We build abrasive waterjet cutting machines and want our own cutting head, the last piece before the work. Users run these machines all day and replace worn items themselves.

1. Volume: 3,000 heads a year.
2. It screws onto our valve's adapter: 3/4-16 UNF male thread, standing 16 mm clear of the valve. The adapter ends in a hollow cone, 8 degrees off flat, around a 5 mm water bore, and seals metal to metal. Users tighten the joint to 60 Nm with a 1 inch spanner.
3. Water reaches 4,140 bar. The pump can spare 3.7 litres a minute for this head.
4. A leak at the high-pressure joint must show outside and must not build up pressure in the thread.
5. The head draws its own garnet, 60 to 80 mesh, up to 500 g a minute, from an unpressurised hopper. The hose is 4.76 mm outside and 3.2 mm inside. It arrives square to the jet and is pushed in by hand.
6. The hose inlet must stand a 150 N knock at its outer end.
7. It must take the mixing tubes sold everywhere: 7.14 mm outside, 76.2 mm long. Users change the tube by hand, without tools.
8. No re-aiming after a new tube or orifice.
9. Stand-off is 1.5 to 3 mm. Nothing may hang lower than the tube's tip.
10. Spray must be turned down, and the head must withstand garnet thrown back during piercing.
11. Every item that wears must be replaceable on site with ordinary workshop tools.
12. Limits: 95 mm across, 125 mm high, 500 g.
13. It lives in tap water and garnet slurry and must not rust.

The maker is a precision machining firm with its own heat treatment and grinding. Its suppliers cover castings, sheet metal, plastics, rubber, powder metal, ceramics and standard hardware.

**Design reasoning**

**What the water does**

At 4,140 bar the ideal jet speed is √(2 × 414 MPa / 1,000 kg/m³) = 910 m/s. With a discharge coefficient of about 0.7, a 0.33 mm orifice passes 0.0855 mm² × 910 m/s × 0.7 = 3.3 litres a minute. A 0.36 mm orifice would draw 3.9, more than the pump can spare, so I take 0.33 mm. The mixing tube's bore should be about three times that, so I buy tubes with a 1.02 mm bore, a ratio of 3.1. The jet's recoil is 0.055 kg/s × 910 m/s = 50 N, which is also the most it can push on the tube.

The hard load is the seal. Water on the adapter's 5 mm bore gives 414 MPa × 19.6 mm² = 8.1 kN. Tightening to 60 Nm gives about 60 / (0.2 × 0.019 m) = 16 kN, twice the water's force. I size the load path for both together, 24.1 kN.

**Keeping that load off brittle pieces**

The head needs an orifice, a chamber where garnet meets the jet, and the tube, all on one axis. One option is to stack the orifice on the chamber and clamp both. The chamber must be carbide to resist garnet, and it would have to stand on a step around the tube's 7.15 mm bore. At 10 mm outside it would rest on 38 mm² and see about 630 MPa there, with a hole in its side. The step would also keep the bore from being honed straight through.

Instead a steel orifice retainer lies on a shoulder in the body, and the load returns through the top thread. The shoulder contact is 139 mm², so it sees 174 MPa. The body's thinnest ring, inside the hexagon at the thread relief, has about 256 mm² and sees 94 MPa.

The retainer bridges the bore, so it is 6 mm thick. I estimate 720 MPa at its jet hole under clamp and water, and 860 MPa if the joint is tightened 30% too far. This is still to be tested. Body and retainer are 17-4PH stainless. The retainer needs the H1025 ageing, with a yield near 1,000 MPa; H1100, near 800 MPa, would not cover over-tightening.

A 2.4 mm weep hole opens from the thread relief, level with the sealing cone. A leak runs out there, and even the pump's 3.7 litres a minute would need less than 3 bar to pass it.

**Aim without adjustment**

Aiming screws around the tube would allow looser machining, but the user would have to re-aim after each change. I put the accuracy into the body. One 7.15 mm H5 bore, without a step, holds both chamber and tube. The body is turned from bar, milled, cross-drilled, aged and honed. The 16 mm retainer recess, the seat and the neck's pilot are then ground on an arbor in that bore.

The orifice is a sapphire disc, pressed into a brass ring, which is pressed into the retainer. The brass yields before it can squeeze the sapphire as hard as aged steel would. The jewel stands on a floor lapped parallel to the retainer's base, so that floor aims the jet.

At the tip the jet has (1.02 − 0.33) / 2 = 0.345 mm of room. At worst a tube ground to h6 has 0.025 mm of play over 20.3 mm of guided length, which moves its tip 0.08 mm. I allow 0.03 mm for offsets. A jewel tilt of 1.5 mrad, my guess, adds 0.146 mm over 97 mm. The sum is 0.26 mm.

**Garnet in, air out**

The chamber is pressed and sintered carbide, with its side entry spark-eroded. The jet enters through a 1.5 mm hole in a 4 mm roof. Garnet enters through a 3.2 mm hole, about 13 times the largest grain.

A screwed connector brings the hose in. Its 4.9 mm spigot ends inside a 5 mm seat in the chamber. The gaps are 0.05 mm around and 0.1 mm at the end, less than a grain of 80 mesh (0.18 mm). The spigot also sets the chamber's height and direction: turned, or upside down with the retainer held on its seat, the connector will not screw home. A set screw opposite then locks the chamber.

Two O-rings seal the inlet against false air, squeezed 16% at the body and 17% on the hose. A 150 N knock acts 27.7 mm from the far end of the stud's relief, where the section modulus is 30 mm³. That gives 138 MPa, and tightening to 2 Nm by hand adds about 44 MPa, against about 240 MPa yield for 303 stainless.

**Holding the tube by hand**

A side screw would need a key and would press on the carbide at one point. I use a slit acetal collet between the body's neck and a cone in a knurled nut. At 2 Nm the 5/8-18 thread gives 630 N. With 15 degrees a side and friction of 0.2, the grip is (630 / tan 26° − 0.2 × 630) × 0.2 = 230 N, against 50 N from the jet. One turn back opens the cone by 0.76 mm on diameter.

The nut has 0.8 mm of spare travel. The neck's end tapers to 12.8 mm and still clears the cone by about 0.1 mm a side when that is used up.

**Piercing and spray**

Rebound comes straight up around the tube. A carbide disc faces it, held by a guard nut on the clamping nut's tail. The disc's face fills the nut's lip, and the guard's rubber covers the steel around it.

For the dome I compare stainless sheet and rubber. At 83 mm across, 1 mm sheet weighs about 80 g against 35 g for 3 mm rubber. It would need its own fastening, and it would stay bent when a tipped plate strikes the rim. Moulded EPDM it is, stretched 5 to 6% over three barbs. Its mouth grips the clamping nut's shank, which shuts slurry out of the guard nut's thread. An outer O-ring covers the gap between body and clamping nut.

Level with the tube's tip, the guard's rim could hang 2.2 mm below it at worst. I allow 1 mm for moulding, 0.3 mm for the bought tube's length, 0.3 mm for the height at which the nut's cone meets the collet, and 0.1 mm each for the spigot's play and the five machined lengths in chamber, body, clamping nut, disc and guard nut. So the rim stands 2.5 mm above the tip.

**Making and assembling 3,000**

Connector and nuts are turned from 303 bar, and the collet from acetal rod. The disc is pressed and sintered, because carbide is slow to cut from solid. Tube, set screw and O-rings are bought.

Assembly order:
1. Press the jewel into its ring, and both into the retainer. Wash everything first.
2. Lay the retainer in the body, cone up, and slide the chamber in from below.
3. Fit the connector with its O-rings, then the set screw.
4. Push in the tube, then slip on the collet and outer O-ring.
5. Join guard nut, disc and clamping nut, and screw them on.
6. Push on the guard.

**Check against the brief**

1. Volume: met by processes suited to 3,000 a year; not costed.
2. Adapter: thread, depth and spanner size met. Its end seats 14.25 to about 15 mm deep, inside the 16 mm available. The hexagon is 25.4 mm. The seal isn't shown: both cones are 8 degrees, and 16 kN spread over their 181 mm² is only 88 MPa, against water at 414 MPa. The retainer's cone must become slightly steeper, to touch first around the bore, and then be tested.
3. Water: flow met by calculation at 3.3 litres a minute. Strength at 4,140 bar to be tested, also over repeated pump starts.
4. Leak: met by the weep hole, which keeps the thread below 3 bar.
5. Garnet: hose fit and direction met. 500 g a minute to be tested.
6. Knock: the stud holds by calculation, at 182 of 240 MPa. Whether the spigot then touches the carbide chamber is to be tested.
7. Tube: size met. Hand clamping at 1 to 3 Nm to be tested, also after the acetal has crept for a day.
8. No re-aiming: to be tested. By calculation the errors take 0.26 of 0.345 mm, if the jewel's tilt stays within my guess.
9. Stand-off: met by calculation. With the tube pushed home, the rubber rim stands 2.5 mm above the tip, and the tolerances between them take 2.2 mm at worst. A little more spray escapes than with a rim level with the tip.
10. Spray and rebound: to be tested.
11. Replacement: met. Spanners, a strap wrench to hold the clamping nut, a hex key, a pin for the retainer and one for the chamber are enough. The retainer's pin is 1.2 mm thick, passes up through the chamber's 1.5 mm jet hole and is pushed by hand, because compressed air would shoot the retainer out. The jewel is changed with its retainer.
12. Limits: met, 83 mm, 111.5 mm and 410 g.
13. Rust: to be tested. Every metal is stainless, brass or carbide, but 303 is the least resistant of them where slurry stands in crevices.

Weak spots, of which the chamber's walls and the steel over the port stay open:
- One grain above the jewel chips it, and diamond would outlast sapphire.
- The chamber's carbide is only 0.6 mm thick above and below the garnet entry.
- The set screw bears on a 1.8 mm carbide wall, so its torque is limited to 2.3 Nm. That still presses with about 2.8 kN; whether the chamber bears it must be worked out, or the torque lowered.
- Only 2.8 mm of steel separates the retainer's shoulder from the garnet port's thread. Its stress under the shoulder's 174 MPa, and how far it lets the retainer tilt, must be calculated before release. If either is too high, the port must go lower.
- The tube wears unevenly and should be turned a little each shift.

design.py (build123d, millimetres) builds the pieces and their assembly, and ends with product, the parts list, where each made piece names the folder of its shop programs. Its other words: bodies: what moves as one, the first standing still; joins: how the copies of a body hold; joints: a tree, each at 0 in the pose drawn; after: joints that move first; holds_by: the pair that keeps a setting, or hand, or load; stops: copies that meet at the end of a range; order: each copy with the way it comes from, and how far; show: about six seconds of the product at work; stands: false if it is held, hung or bolted down; mounted: what a wall, door or bench holds; comes_out: pulls right out; tube: a soft hose that may be pinched shut; part_of: the larger machine; yearly: how many are made in a year; spec: the ratings, loads, sizes and flows of such a product; tolerances: datums, sizes and fits that matter, by piece.

FILE: design.py
"""Abrasive waterjet cutting head for a 0.281 x 3 in mixing tube, with one 3/16 in garnet inlet and a splash guard."""

from math import pi, radians, tan

from build123d import *


# Unified threads: major diameter, pitch
INCH = 25.4
ADAPTER_THREAD, ADAPTER_PITCH = INCH * 3 / 4, INCH / 16  # 3/4-16 UNF for the valve adapter
NECK_THREAD, NECK_PITCH = INCH * 5 / 8, INCH / 18  # 5/8-18 UNF
TAIL_THREAD, TAIL_PITCH = INCH * 3 / 4, INCH / 20  # 3/4-20 UNEF
PORT_THREAD, PORT_PITCH = INCH * 5 / 16, INCH / 32  # 5/16-32 UNEF
SCREW_THREAD, SCREW_PITCH = 4.17, INCH / 32  # No. 8-32 UNC
RELIEF_W, THREAD_CHAMFER = 3, 1

# Fits, edges and the 30 degree diamond knurl
SLIP, PRESS = 0.04, 0.02  # play and interference on a diameter
ALIGN = 0.01
SETTING_PRESS = 0.03  # interference of the turned setting in its pocket
EDGE = 0.3
KNURL_DEPTH, KNURL_ANGLE, KNURL_LAND = 0.3, 30, 0.1

# Mixing tube, 0.281 x 0.040 x 3 in; its tip is the lowest point of the head
TUBE_D, TUBE_BORE, TUBE_L = 7.14, 1.02, 3 * INCH
FUNNEL_D, FUNNEL_L = 5, 6
TIP_D, TIP_L = 3.5, 9

# Mixing chamber
CHAMBER_L, CHAMBER_BORE, CHAMBER_ROOF = 15, 3.6, 4
JET_HOLE, GARNET_BORE = 1.5, 3.2
SPIGOT_SEAT_D, SPIGOT_SEAT_X, SPIGOT_PLAY = 5, 2.4, 0.1  # the play is less than a grain of garnet

# Body
TOP_Z = 111.5
BODY_D, BODY_L, BODY_CHAMFER = 31.5, 21.5, 1
RING_CHAMFER = 0.7  # on body and nut, the vee of the outer O-ring
HEX_AF, HEX_L, HEX_TOP_D, HEX_ANGLE = INCH, 16.7, 24, 30
PORT_DEPTH, SCREW_DEPTH, WEEP_DEPTH = 27, 26, 14.5  # below the top face
WEEP_D, SCREW_MOUTH = 2.4, 4.6
SPOT_D, SPOT_X, SPOT_BLEND_W, SPOT_BLEND_DEPTH = 16.7, 13.2, 0.8, 0.1
BORE = TUBE_D + ALIGN
SOCKET_DEPTH, SOCKET_RELIEF_D, SOCKET_MOUTH = 16, 19.4, 20
RECESS_D, RECESS_LEAD_ANGLE = 16, 30
NECK_L, PILOT_D, PILOT_L, NECK_RELIEF_D = 18, 14, 6.5, 13.8
NOSE_D, NOSE_L = 12.8, 2  # clears the nut's cone over all of its travel
PORT_TAP_L, PORT_CORE_D, PORT_CORE_L = 7.6, 7.15, 8.8  # the thread ends short of the bore

# Orifice
WATER_BAR = 4140
RETAINER_H, RETAINER_TOP_D, RETAINER_ANGLE, RETAINER_BORE = 6, 5, 8, 0.7
SETTING_D, SETTING_LEAD = 4.4, 0.15
JEWEL_D, JEWEL_H, ORIFICE_D, ORIFICE_L, ORIFICE_EXIT_D = 2, 1.2, 0.33, 0.4, 0.6

# Inlet connector
GRIP_D, GRIP_L, GRIP_CHAMFER, GRIP_TEETH = 17.5, 21.5, 0.8, 40
SHOULDER_D, SHOULDER_L = 15.9, 2.8
COLLAR_D, COLLAR_L = 10.8, 2.2  # seat of the port O-ring
STUD_L, STUD_RELIEF_D, STUD_RELIEF_W = 6.4, 6.85, 1.2
SPIGOT_LEAD = 0.1
HOSE_BORE, HOSE_DEPTH, HOSE_MOUTH = 4.9, 19, 6.5  # push-in socket for hose 3/16 in outside, 1/8 in inside
GLAND_D, GLAND_W, GLAND_DEPTH = 7.7, 2.4, 3

# Collet; the slit lets it spring over the tube
COLLET_D, COLLET_BORE, COLLET_L, COLLET_ANGLE, SLIT_W = 13.5, 7.1, 6.35, 15, 0.8

# Clamping nut
KNURL_L, NUT_TEETH = 9.5, 72
RING_LAND = 1.2  # left plain under the outer O-ring
NUT_GAP = 0.8  # travel left for closing the collet
SHANK_L, SHANK_LEAD = 4.5, 1.2
TAIL_L, TAIL_RELIEF_D = 14, 17.3
NUT_SOCKET_DEPTH, NUT_RELIEF_D, NUT_MOUTH = 12, 16.2, 16.8
CONE_END_D, GUIDE_D, GUIDE_MOUTH = 9.5, 7.3, 8.5

# Guard nut and wear disc
HOLDER_D, HOLDER_L, HOLDER_DEPTH, HOLDER_GAP = 23.2, 18.5, 14, 0.5
BARBS, BARB_PITCH, BARB_LAND, BARB_ROOT_D = 3, 5.5, 0.5, 22
FLATS_AF, FLATS_L = INCH * 13 / 16, 4  # for a 13/16 in spanner
DISC_D, DISC_FLANGE, DISC_FACE_D, DISC_BORE, LIP_D = 17.5, 2, 14.8, 8, 15

# Splash guard
DOME_D, SKIRT_R, SKIRT_ANGLE, CROWN_R = 83, 50, 24, 34.5
GUARD_NECK_D, GUARD_H, GUARD_BLEND = 28, 61.5, 2.5
GUARD_WALL, GUARD_BORE, GUARD_MOUTH = 3, 21.8, 22.2
RIM_Z = 2.5  # above the tube's tip; the tolerances between them add up to 2.2

# Bought parts; O-rings by bore and cord, drawn at their free size
OUTER_RING, PORT_RING = (29.74, 3.53), (10.77, 2.62)  # AS568-217, AS568-111
HOSE_RING = (4.47, 1.78)  # AS568-008
SCREW_L, SCREW_KEY, SCREW_KEY_DEPTH, SCREW_CHAMFER = INCH / 2, INCH * 5 / 64, 2.5, 0.5

# Lengths and heights that follow
BODY_H = HEX_L + BODY_L + NECK_L
NUT_L = KNURL_L + SHANK_L + TAIL_L
CONNECTOR_L = COLLAR_L + SHOULDER_L + GRIP_L
COLLET_SLOPE = tan(radians(COLLET_ANGLE))
CHAMBER_Z = TUBE_L + CHAMBER_L
SEAT_Z = CHAMBER_Z + SPIGOT_PLAY / 2  # the spigot keeps the chamber from rising above the seat
SEAT_DEPTH = TOP_Z - SEAT_Z
SOCKET_CORE_D = ADAPTER_THREAD - ADAPTER_PITCH
RECESS_TOP = SOCKET_DEPTH + (SOCKET_CORE_D - RECESS_D) / 2 / tan(radians(RECESS_LEAD_ANGLE))
SPIGOT_D = SPIGOT_SEAT_D - SPIGOT_PLAY
SPIGOT_REACH = SPOT_X - SPIGOT_SEAT_X - SPIGOT_PLAY
JEWEL_Z = SEAT_Z + RETAINER_H - JEWEL_H
PORT_Z = TOP_Z - PORT_DEPTH
NUT_Z = TOP_Z - HEX_L - BODY_L - NUT_GAP
HOLDER_Z = NUT_Z - KNURL_L - SHANK_L - HOLDER_GAP
LIP_Z = HOLDER_Z - HOLDER_L
DISC_T = NUT_Z - NUT_L - LIP_Z
LIP_T = DISC_T - DISC_FLANGE
TUBE_TRAVEL = TUBE_L - LIP_Z + GUARD_WALL
HEX_DROP = (BODY_D - HEX_TOP_D) / 2 * tan(radians(HEX_ANGLE))
RETAINER_D = RECESS_D - ALIGN
RETAINER_RIM = RETAINER_H - (RETAINER_D - RETAINER_TOP_D) / 2 * tan(radians(RETAINER_ANGLE))
CONE_TOP = NECK_L - NUT_GAP - (PILOT_D - COLLET_D) / 2 / COLLET_SLOPE
CONE_END = CONE_TOP + (PILOT_D - CONE_END_D) / 2 / COLLET_SLOPE


def half_section(*corners):
    """The face between the Z axis and a run of (diameter, z) corners."""
    with BuildSketch(Plane.XZ, mode=Mode.PRIVATE) as section:
        with BuildLine():
            Polyline((0, corners[0][1]), *[(d / 2, z) for d, z in corners], (0, corners[-1][1]), close=True)
        make_face()
    return section.sketch


def threaded_socket(mouth, thread, relief, depth):
    """Half section of an inside thread below z = 0, with its chamfer and relief."""
    return half_section((mouth, 0), (thread, (thread - mouth) / 2), (thread, RELIEF_W - depth),
                        (relief, RELIEF_W - depth), (relief, -depth))


def knurl_band(d, low, high):
    """Half section of a knurled band, from the roots outward."""
    with BuildSketch(Plane.XZ, mode=Mode.PRIVATE) as band:
        with Locations((d / 2, (low + high) / 2)):
            Rectangle(2 * KNURL_DEPTH, high - low)
    return band.sketch


def knurl_teeth(d, teeth, low, high):
    """The staggered rows of pyramids that stand on a knurled band."""
    pitch = pi * (d - 2 * KNURL_DEPTH) / teeth
    rows = round(2 * (high - low) * tan(radians(KNURL_ANGLE)) / pitch)
    step = (high - low) / rows
    with BuildPart(mode=Mode.PRIVATE) as tooth:
        for depth, width in ((KNURL_DEPTH + KNURL_LAND / 2, pitch - KNURL_LAND), (0, KNURL_LAND)):
            with BuildSketch(Plane.YZ.offset(d / 2 - depth)):
                Polygon((width / 2, 0), (0, step * width / pitch), (-width / 2, 0), (0, -step * width / pitch))
        loft(ruled=True)
    return [Location((0, 0, low + row * step), (0, 0, (n + row / 2) * 360 / teeth)) * tooth.part for row in range(1, rows) for n in range(teeth)]


def make_body():
    """Origin: middle of the top face."""
    foot = -HEX_L - BODY_L
    pilot = -BODY_H + PILOT_L
    with BuildPart() as body:
        revolve(half_section((HEX_TOP_D, 0), (BODY_D, -HEX_DROP), (BODY_D, -HEX_L)))
        with BuildSketch():
            RegularPolygon(HEX_AF / 2, 6, major_radius=False, rotation=30)
        extrude(amount=-HEX_L, mode=Mode.INTERSECT)
        # Barrel
        revolve(half_section((BODY_D - 2 * BODY_CHAMFER, -HEX_L), (BODY_D, -HEX_L - BODY_CHAMFER),
                             (BODY_D, foot + RING_CHAMFER), (BODY_D - 2 * RING_CHAMFER, foot)))
        # Neck: relief, thread and pilot for the clamping nut, and the nose that the collet bears on
        revolve(half_section((NECK_RELIEF_D, foot), (NECK_RELIEF_D, foot - RELIEF_W), (NECK_THREAD, foot - RELIEF_W),
                             (NECK_THREAD, pilot + THREAD_CHAMFER), (PILOT_D - SLIP, pilot),
                             (PILOT_D - SLIP, NOSE_L - BODY_H), (NOSE_D, -BODY_H)))
        # Adapter socket, retainer recess and the bore for chamber and tube, each with its lead-in
        revolve(threaded_socket(SOCKET_MOUTH, ADAPTER_THREAD, SOCKET_RELIEF_D, SOCKET_DEPTH), mode=Mode.SUBTRACT)
        revolve(half_section((SOCKET_CORE_D, -SOCKET_DEPTH), (RECESS_D, -RECESS_TOP), (RECESS_D, -SEAT_DEPTH)), mode=Mode.SUBTRACT)
        revolve(half_section((BORE + 2 * EDGE, -SEAT_DEPTH), (BORE, -SEAT_DEPTH - EDGE),
                             (BORE, EDGE - BODY_H), (BORE + 2 * EDGE, -BODY_H)), mode=Mode.SUBTRACT)
        # Garnet port: spot face with a blended rim, blind thread, and the guide of the spigot
        with Locations(Plane((BODY_D / 2, 0, -PORT_DEPTH), z_dir=(1, 0, 0))):
            Hole(SPOT_D / 2, BODY_D / 2 - SPOT_X)
        barrel = body.faces().sort_by(SortBy.AREA)[-1]
        chamfer(barrel.edges().filter_by(GeomType.BSPLINE), SPOT_BLEND_W, SPOT_BLEND_DEPTH, reference=barrel)
        with Locations(Plane((SPOT_X, 0, -PORT_DEPTH), z_dir=(1, 0, 0))):
            Hole(PORT_THREAD / 2, PORT_TAP_L)
            Hole(PORT_CORE_D / 2, PORT_CORE_L)
            Hole(SPIGOT_SEAT_D / 2, SPOT_X)
        # Set screw hole and weep hole
        with Locations(Plane((-BODY_D / 2, 0, -SCREW_DEPTH), z_dir=(-1, 0, 0))):
            CounterSinkHole(SCREW_THREAD / 2, SCREW_MOUTH / 2, BODY_D / 2, 90)
        with Locations(Plane((-HEX_AF / 2, 0, -WEEP_DEPTH), z_dir=(-1, 0, 0))):
            Hole(WEEP_D / 2, HEX_AF / 2)
    return body.part


def make_orifice_retainer():
    """Origin: middle of the lapped base. The adapter seals on the cone."""
    with BuildPart() as retainer:
        revolve(half_section((RETAINER_D - 2 * EDGE, 0), (RETAINER_D, EDGE), (RETAINER_D, RETAINER_RIM),
                             (RETAINER_TOP_D, RETAINER_H)))
        with Locations((0, 0, RETAINER_H)):
            CounterBoreHole(RETAINER_BORE / 2, SETTING_D / 2, JEWEL_H)
    return retainer.part


def make_jewel_setting():
    """Origin: middle of the underside. Pressed in cold, it centres the jewel and holds it on the pocket's lapped floor."""
    d = SETTING_D + SETTING_PRESS
    with BuildPart() as setting:
        revolve(half_section((d - 2 * SETTING_LEAD, 0), (d, SETTING_LEAD), (d, JEWEL_H)))
        Hole(JEWEL_D / 2)
    return setting.part


def make_jewel():
    """Origin: middle of the lapped underside. The entry edge is sharp, the exit is relieved."""
    d = JEWEL_D + PRESS
    with BuildPart() as jewel:
        revolve(half_section((d, 0), (d, JEWEL_H - SETTING_LEAD), (d - 2 * SETTING_LEAD, JEWEL_H)))
        revolve(half_section((ORIFICE_EXIT_D, 0), (ORIFICE_D, JEWEL_H - ORIFICE_L), (ORIFICE_D, JEWEL_H)), mode=Mode.SUBTRACT)
    return jewel.part


def make_mixing_chamber():
    """Origin: middle of the top face."""
    with BuildPart() as chamber:
        with BuildSketch():
            Circle(TUBE_D / 2)
        extrude(amount=-CHAMBER_L)
        chamfer(chamber.edges().filter_by(GeomType.CIRCLE), EDGE)
        with Locations(Plane((0, 0, -CHAMBER_L), z_dir=(0, 0, -1))):
            CounterBoreHole(JET_HOLE / 2, CHAMBER_BORE / 2, CHAMBER_L - CHAMBER_ROOF)
        with Locations(Plane((TUBE_D / 2, 0, PORT_Z - CHAMBER_Z), z_dir=(1, 0, 0))):
            CounterBoreHole(GARNET_BORE / 2, SPIGOT_SEAT_D / 2, TUBE_D / 2 - SPIGOT_SEAT_X, TUBE_D / 2)
    return chamber.part


def make_mixing_tube():
    """Origin: middle of the tip."""
    with BuildPart() as tube:
        revolve(half_section((TIP_D, 0), (TUBE_D, TIP_L), (TUBE_D, TUBE_L - EDGE), (TUBE_D - 2 * EDGE, TUBE_L)))
        revolve(half_section((TUBE_BORE, 0), (TUBE_BORE, TUBE_L - FUNNEL_L), (FUNNEL_D, TUBE_L)), mode=Mode.SUBTRACT)
    return tube.part


def make_collet():
    """Origin: middle of the wide end, which bears on the body's neck."""
    with BuildPart() as collet:
        revolve(half_section((COLLET_D, 0), (COLLET_D - 2 * COLLET_L * COLLET_SLOPE, -COLLET_L)))
        Hole(COLLET_BORE / 2)
        Box(COLLET_D, SLIT_W, COLLET_L, align=(Align.MIN, Align.CENTER, Align.MAX), mode=Mode.SUBTRACT)
    return collet.part


def make_clamping_nut():
    """Origin: middle of the top face. The rim carries a diamond knurl."""
    tail = -KNURL_L - SHANK_L
    with BuildPart() as nut:
        revolve(half_section((BODY_D - 2 * RING_CHAMFER, 0), (BODY_D, -RING_CHAMFER),
                             (BODY_D, EDGE - KNURL_L), (BODY_D - 2 * EDGE, -KNURL_L)))
        # Shank, on which the guard's mouth seals, and the threaded tail for the guard nut
        revolve(half_section((HOLDER_D, -KNURL_L), (HOLDER_D, tail + SHANK_LEAD), (BARB_ROOT_D, tail),
                             (TAIL_RELIEF_D, tail), (TAIL_RELIEF_D, tail - RELIEF_W),
                             (TAIL_THREAD, tail - RELIEF_W), (TAIL_THREAD, THREAD_CHAMFER - NUT_L),
                             (TAIL_THREAD - 2 * THREAD_CHAMFER, -NUT_L)))
        revolve(threaded_socket(NUT_MOUTH, NECK_THREAD, NUT_RELIEF_D, NUT_SOCKET_DEPTH), mode=Mode.SUBTRACT)
        # Pilot bore, collet cone and tube guide
        revolve(half_section((PILOT_D, 0), (PILOT_D, -CONE_TOP), (CONE_END_D, -CONE_END)), mode=Mode.SUBTRACT)
        with Locations(Plane((0, 0, -NUT_L), z_dir=(0, 0, -1))):
            CounterSinkHole(GUIDE_D / 2, GUIDE_MOUTH / 2, NUT_L, 90)
        revolve(knurl_band(BODY_D, -KNURL_L, -RING_LAND), mode=Mode.SUBTRACT)
        add(knurl_teeth(BODY_D, NUT_TEETH, KNURL_LAND - KNURL_L, -RING_LAND))
    return nut.part


def barbs():
    """Outline of the guard nut as (diameter, z): the guard slides up the ramps and catches on the steps."""
    corners = [(BARB_ROOT_D, 0)]
    for n in range(BARBS, 0, -1):
        z = n * BARB_PITCH - HOLDER_L
        corners += [(BARB_ROOT_D, z), (HOLDER_D, z), (HOLDER_D, z - BARB_LAND)]
    return [*corners, (BARB_ROOT_D, -HOLDER_L)]


def make_guard_nut():
    """Origin: middle of the top face. Its lip clamps the wear disc against the clamping nut's tail."""
    with BuildPart() as nut:
        revolve(half_section(*barbs()))
        revolve(threaded_socket(SOCKET_MOUTH, TAIL_THREAD, SOCKET_RELIEF_D, HOLDER_DEPTH), mode=Mode.SUBTRACT)
        CounterBoreHole(LIP_D / 2, (TAIL_THREAD - TAIL_PITCH) / 2, HOLDER_L - LIP_T)
        # Spanner flats, below the lowest barb's edge
        with BuildSketch(Plane.XY.offset(-HOLDER_L)):
            with PolarLocations(FLATS_AF / 2, 2):
                Rectangle(HOLDER_D, HOLDER_D, align=(Align.MIN, Align.CENTER))
        extrude(amount=FLATS_L, mode=Mode.SUBTRACT)
    return nut.part


def make_wear_disc():
    """Origin: middle of the face that takes the rebound. It fills the guard nut's lip and so shields it."""
    with BuildPart() as disc:
        revolve(half_section((DISC_FACE_D, 0), (DISC_FACE_D, LIP_T), (DISC_D, LIP_T), (DISC_D, DISC_T)))
        Hole(DISC_BORE / 2)
    return disc.part


def make_inlet_connector():
    """Origin: middle of the face that seats on the body; the hose comes from +Z. The grip carries a diamond knurl."""
    grip = COLLAR_L + SHOULDER_L
    gland = CONNECTOR_L - GLAND_DEPTH
    with BuildPart() as connector:
        revolve(half_section((COLLAR_D, 0), (COLLAR_D, COLLAR_L), (SHOULDER_D, COLLAR_L), (SHOULDER_D, grip),
                             (GRIP_D, grip + GRIP_CHAMFER), (GRIP_D, CONNECTOR_L - GRIP_CHAMFER), (SHOULDER_D, CONNECTOR_L)))
        # Threaded stud, and the spigot that leads the garnet into the chamber
        revolve(half_section((STUD_RELIEF_D, 0), (STUD_RELIEF_D, -STUD_RELIEF_W), (PORT_THREAD, -STUD_RELIEF_W),
                             (PORT_THREAD, (PORT_THREAD - STUD_RELIEF_D) / 2 - STUD_L), (STUD_RELIEF_D, -STUD_L)))
        revolve(half_section((SPIGOT_D, -STUD_L), (SPIGOT_D, SPIGOT_LEAD - SPIGOT_REACH), (SPIGOT_D - 2 * SPIGOT_LEAD, -SPIGOT_REACH)))
        # Hose socket with its stop and O-ring groove
        with Locations((0, 0, CONNECTOR_L)):
            CounterSinkHole(HOSE_BORE / 2, HOSE_MOUTH / 2, HOSE_DEPTH, 90)
        revolve(half_section((GLAND_D, gland), (GLAND_D, gland - GLAND_W)), mode=Mode.SUBTRACT)
        Hole(GARNET_BORE / 2)
        revolve(knurl_band(GRIP_D, grip, CONNECTOR_L), mode=Mode.SUBTRACT)
        add(knurl_teeth(GRIP_D, GRIP_TEETH, grip + GRIP_CHAMFER, CONNECTOR_L - GRIP_CHAMFER))
    return connector.part


def dome_section(inset):
    """Half section of the dome, or of the room inside it."""
    with BuildSketch(mode=Mode.PRIVATE) as section:
        with BuildLine():
            skirt = JernArc((DOME_D / 2 - inset, 0), (0, 1), SKIRT_R - inset, SKIRT_ANGLE)
            crown = JernArc(skirt @ 1, skirt % 1, CROWN_R - inset, 90 - SKIRT_ANGLE)
            Polyline(crown @ 1, (0, (crown @ 1).Y), (0, 0), skirt @ 0)
        make_face()
    return section.sketch


def make_splash_guard():
    """Origin: the tube's tip, RIM_Z below the middle of the rim."""
    with BuildPart() as guard:
        with BuildSketch(Plane.XZ) as section:
            add(dome_section(0))
            Rectangle(GUARD_NECK_D / 2, GUARD_H, align=Align.MIN)
            fillet(section.vertices().group_by(Axis.Y)[-2], GUARD_BLEND)
            add(dome_section(GUARD_WALL), mode=Mode.SUBTRACT)
            Rectangle(DOME_D, RIM_Z, align=Align.MIN, mode=Mode.SUBTRACT)
        revolve()
        # The neck stretches over the guard nut, as far as the lip
        revolve(half_section((GUARD_MOUTH, GUARD_H), (GUARD_BORE, LIP_Z), (LIP_D, LIP_Z), (LIP_D, 0)), mode=Mode.SUBTRACT)
    return guard.part


def make_o_ring(bore, cord):
    with BuildPart() as ring:
        Torus((bore + cord) / 2, cord / 2)
    return ring.part


def make_set_screw():
    """Origin: middle of the flat point."""
    with BuildPart() as screw:
        with BuildSketch():
            Circle(SCREW_THREAD / 2)
        extrude(amount=SCREW_L)
        chamfer(screw.edges().filter_by(GeomType.CIRCLE), SCREW_CHAMFER)
        with BuildSketch(Plane.XY.offset(SCREW_L)):
            RegularPolygon(SCREW_KEY / 2, 6, major_radius=False)
        extrude(amount=-SCREW_KEY_DEPTH, mode=Mode.SUBTRACT)
    return screw.part


def thread(male, d, pitch, start, end):
    return {"male": male, "d": d, "pitch": pitch, "from": start, "to": end}


def water_force(d):
    """Newtons that the water puts on a circle."""
    return round(WATER_BAR / 10 * pi * d ** 2 / 4)


if __name__ == "__main__":
    assembly = Compound(children=[
        Location((0, 0, TOP_Z)) * make_body(),  # Body-1
        Location((0, 0, SEAT_Z)) * make_orifice_retainer(),  # Orifice retainer-1
        Location((0, 0, JEWEL_Z)) * make_jewel_setting(),  # Jewel setting-1
        Location((0, 0, JEWEL_Z)) * make_jewel(),  # Jewel-1
        Location((0, 0, CHAMBER_Z)) * make_mixing_chamber(),  # Mixing chamber-1
        Location((-TUBE_D / 2, 0, TOP_Z - SCREW_DEPTH), (0, -90, 0)) * make_set_screw(),  # Set screw-1
        Location((SPOT_X, 0, PORT_Z), (0, 90, 0)) * make_inlet_connector(),  # Inlet connector-1
        Location((SPOT_X + COLLAR_L / 2, 0, PORT_Z), (0, 90, 0)) * make_o_ring(*PORT_RING),  # Port O-ring-1
        Location((SPOT_X + CONNECTOR_L - GLAND_DEPTH - GLAND_W / 2, 0, PORT_Z), (0, 90, 0)) * make_o_ring(*HOSE_RING),  # Hose O-ring-1
        Location((0, 0, 0)) * make_mixing_tube(),  # Mixing tube-1
        Location((0, 0, TOP_Z - BODY_H)) * make_collet(),  # Collet-1
        Location((0, 0, NUT_Z + NUT_GAP / 2)) * make_o_ring(*OUTER_RING),  # Outer O-ring-1
        Location((0, 0, NUT_Z)) * make_clamping_nut(),  # Clamping nut-1
        Location((0, 0, HOLDER_Z)) * make_guard_nut(),  # Guard nut-1
        Location((0, 0, LIP_Z)) * make_wear_disc(),  # Wear disc-1
        Location((0, 0, 0)) * make_splash_guard(),  # Splash guard-1
    ])

product = {
    "name": "Abrasive waterjet cutting head",
    "yearly": 3000,
    "part_of": "abrasive waterjet cutting machine",
    "stands": False,
    "mounted": ["Body-1"],  # screwed onto the valve's adapter
    "pieces": {
        "Body": {"folder": "body", "material": "stainless steel 17-4PH", "finish": "stainless steel", "threads": [
            thread(False, ADAPTER_THREAD, ADAPTER_PITCH, (0, 0, 0), (0, 0, RELIEF_W - SOCKET_DEPTH)),
            thread(True, NECK_THREAD, NECK_PITCH, (0, 0, PILOT_L - BODY_H), (0, 0, NECK_L - RELIEF_W - BODY_H)),
            thread(False, PORT_THREAD, PORT_PITCH, (SPOT_X, 0, -PORT_DEPTH), (SPOT_X - PORT_TAP_L, 0, -PORT_DEPTH)),
            thread(False, SCREW_THREAD, SCREW_PITCH, (-BODY_D / 2, 0, -SCREW_DEPTH), (-BORE / 2, 0, -SCREW_DEPTH))]},
        "Orifice retainer": {"folder": "orifice_retainer", "material": "stainless steel 17-4PH", "finish": "stainless steel"},
        "Jewel setting": {"folder": "jewel_setting", "material": "brass C360", "finish": "brass"},
        "Jewel": {"folder": "jewel", "material": "crystal sapphire", "finish": "crystal sapphire"},
        "Mixing chamber": {"folder": "mixing_chamber", "material": "tungsten carbide", "finish": "tungsten carbide"},
        "Collet": {"folder": "collet", "material": "acetal (POM)", "finish": "white plastic"},
        "Clamping nut": {"folder": "clamping_nut", "material": "stainless steel 303", "finish": "stainless steel", "threads": [
            thread(False, NECK_THREAD, NECK_PITCH, (0, 0, 0), (0, 0, RELIEF_W - NUT_SOCKET_DEPTH)),
            thread(True, TAIL_THREAD, TAIL_PITCH, (0, 0, -NUT_L), (0, 0, TAIL_L - RELIEF_W - NUT_L))]},
        "Guard nut": {"folder": "guard_nut", "material": "stainless steel 303", "finish": "stainless steel", "threads": [
            thread(False, TAIL_THREAD, TAIL_PITCH, (0, 0, 0), (0, 0, RELIEF_W - HOLDER_DEPTH))]},
        "Wear disc": {"folder": "wear_disc", "material": "tungsten carbide", "finish": "tungsten carbide"},
        "Inlet connector": {"folder": "inlet_connector", "material": "stainless steel 303", "finish": "stainless steel", "threads": [
            thread(True, PORT_THREAD, PORT_PITCH, (0, 0, -STUD_L), (0, 0, -STUD_RELIEF_W))]},
        "Splash guard": {"folder": "splash_guard", "material": "rubber EPDM", "finish": "black rubber"},
        "Mixing tube": {"bought": "waterjet mixing tube 0.281 x 0.040 x 3 in, binderless carbide, ground to h6", "material": "tungsten carbide",
                        "finish": "tungsten carbide", "grams": 43},
        "Set screw": {"bought": "socket set screw No. 8-32 x 1/2 in, flat point, stainless, with locking patch", "material": "stainless steel 304",
                      "finish": "stainless steel", "grams": 1.1, "threads": [thread(True, SCREW_THREAD, SCREW_PITCH, (0, 0, SCREW_L), (0, 0, 0))]},
        "Outer O-ring": {"bought": "ORING 29.74x3.53", "material": "rubber NBR"},
        "Port O-ring": {"bought": "ORING 10.77x2.62", "material": "rubber NBR"},
        "Hose O-ring": {"bought": "ORING 4.47x1.78", "material": "rubber NBR"},
    },
    "tolerances": {
        "Body": {"datums": [[0, (BORE + RECESS_D) / 4, -SEAT_DEPTH], [0, RECESS_D / 2, 1 - SEAT_DEPTH]], "features": [
            {"at": [0, RECESS_D / 2, 1 - SEAT_DEPTH], "size": "H5"},
            {"at": [0, BORE / 2, NECK_L - BODY_H], "size": "H5", "position": 0.01}]},
        "Orifice retainer": {"features": [{"at": [0, RETAINER_D / 2, RETAINER_RIM / 2], "size": "h5"}]},
    },
    "bodies": {
        "head": ["Body-1", "Collet-1"],  # once the nut is loose, the collet drops with it into the cone
        "nut": ["Clamping nut-1", "Outer O-ring-1", "Guard nut-1", "Wear disc-1", "Splash guard-1"],  # the ring only lies on a loosened nut
        "tube": ["Mixing tube-1"],
    },
    "joins": [
        ["Jewel-1", "Jewel setting-1", "press"],
        ["Jewel setting-1", "Orifice retainer-1", "press"],
        ["Orifice retainer-1", "Body-1", "rests"],  # as delivered; on the machine the adapter clamps it
        ["Splash guard-1", "Guard nut-1", "press"],  # stretched over the barbs and the shank above, drawn as moulded
    ],
    "joints": [
        {"name": "clamp", "type": "screw", "on": "head", "moves": "nut", "at": [0, 0, NUT_Z], "axis": [0, 0, -1],
         "pitch": NECK_PITCH, "range": [0, 360 * NECK_L / NECK_PITCH], "comes_out": True},
        {"name": "tube", "type": "slide", "on": "head", "moves": "tube", "at": [0, 0, TUBE_L], "axis": [0, 0, -1],
         "range": [0, TUBE_TRAVEL], "after": {"clamp": 360}, "comes_out": True, "holds_by": ["Collet-1", "Mixing tube-1"]},
    ],
    "stops": [
        {"joint": "clamp", "at": 0, "between": ["Clamping nut-1", "Collet-1"]},
        {"joint": "tube", "at": 0, "between": ["Mixing tube-1", "Mixing chamber-1"]},
    ],
    "order": [
        {"group": "orifice", "steps": [
            {"put": ["Jewel setting-1"]},
            {"put": ["Jewel-1"], "from": [0, 0, -1], "travel": 5},
            {"put": ["Orifice retainer-1"], "from": [0, 0, -1], "travel": 5}]},
        {"put": ["Body-1"]},
        {"put": ["@orifice"], "from": [0, 0, 1], "travel": 25},
        {"put": ["Mixing chamber-1"], "from": [0, 0, -1], "travel": 45},
        {"group": "inlet", "steps": [
            {"put": ["Inlet connector-1"]},
            {"put": ["Hose O-ring-1"], "from": [1, 0, 0], "travel": 10},
            {"put": ["Port O-ring-1"], "from": [-1, 0, 0], "travel": 15}]},
        {"put": ["@inlet"], "from": [1, 0, 0], "travel": 20},
        {"put": ["Set screw-1"], "from": [-1, 0, 0], "travel": 20},
        {"put": ["Mixing tube-1"], "from": [0, 0, -1], "travel": 30},
        {"put": ["Collet-1"], "from": [0, 0, -1], "travel": 60},
        {"put": ["Outer O-ring-1"], "from": [0, 0, -1], "travel": 80},
        {"group": "nuts", "steps": [
            {"put": ["Guard nut-1"]},
            {"put": ["Wear disc-1"], "from": [0, 0, 1], "travel": 20},
            {"put": ["Clamping nut-1"], "from": [0, 0, 1], "travel": 15}]},
        {"put": ["@nuts"], "from": [0, 0, -1], "travel": 80},
        {"put": ["Splash guard-1"], "from": [0, 0, -1], "travel": 70},
    ],
    "show": [
        {"move": {"clamp": 720}, "seconds": 1.5},
        {"move": {"tube": TUBE_TRAVEL}, "seconds": 1.5},
        {"move": {"tube": 0}, "seconds": 1.5},
        {"move": {"clamp": 0}, "seconds": 1.5},
    ],
    "spec": {
        "size": [DOME_D, DOME_D, TOP_Z],
        "grams": 410,
        "mates": [["Body-1", "3/4-16"], ["Inlet connector-1", "hose socket 4.76"]],
        "loads": [
            {"on": "Orifice retainer-1", "newtons": 16000, "way": [0, 0, -1], "at": [0, 0, SEAT_Z + RETAINER_H]},  # the adapter
            {"on": "Orifice retainer-1", "newtons": water_force(RETAINER_TOP_D), "way": [0, 0, -1], "at": [0, 0, SEAT_Z + RETAINER_H]},
            {"on": "Jewel-1", "newtons": water_force(JEWEL_D), "way": [0, 0, -1], "at": [0, 0, SEAT_Z + RETAINER_H]},
            {"joint": "clamp", "newton_metres": 3},
            {"on": "Inlet connector-1", "newtons": 150, "way": [0, 0, -1], "at": [SPOT_X + CONNECTOR_L, 0, PORT_Z]},  # a knock
        ],
        "flows": [
            {"of": "water", "bar": WATER_BAR, "in": [0, 0, TOP_Z - 1], "out": [0, 0, 1], "bore": ORIFICE_D},  # under pressure only inside the adapter, down to the jewel
            {"of": "air", "bar": 0.7, "in": [SPOT_X + CONNECTOR_L - 1, 0, PORT_Z], "out": [0, 0, 1], "bore": TUBE_BORE},  # below atmosphere, and laden with garnet
        ],
    },
}
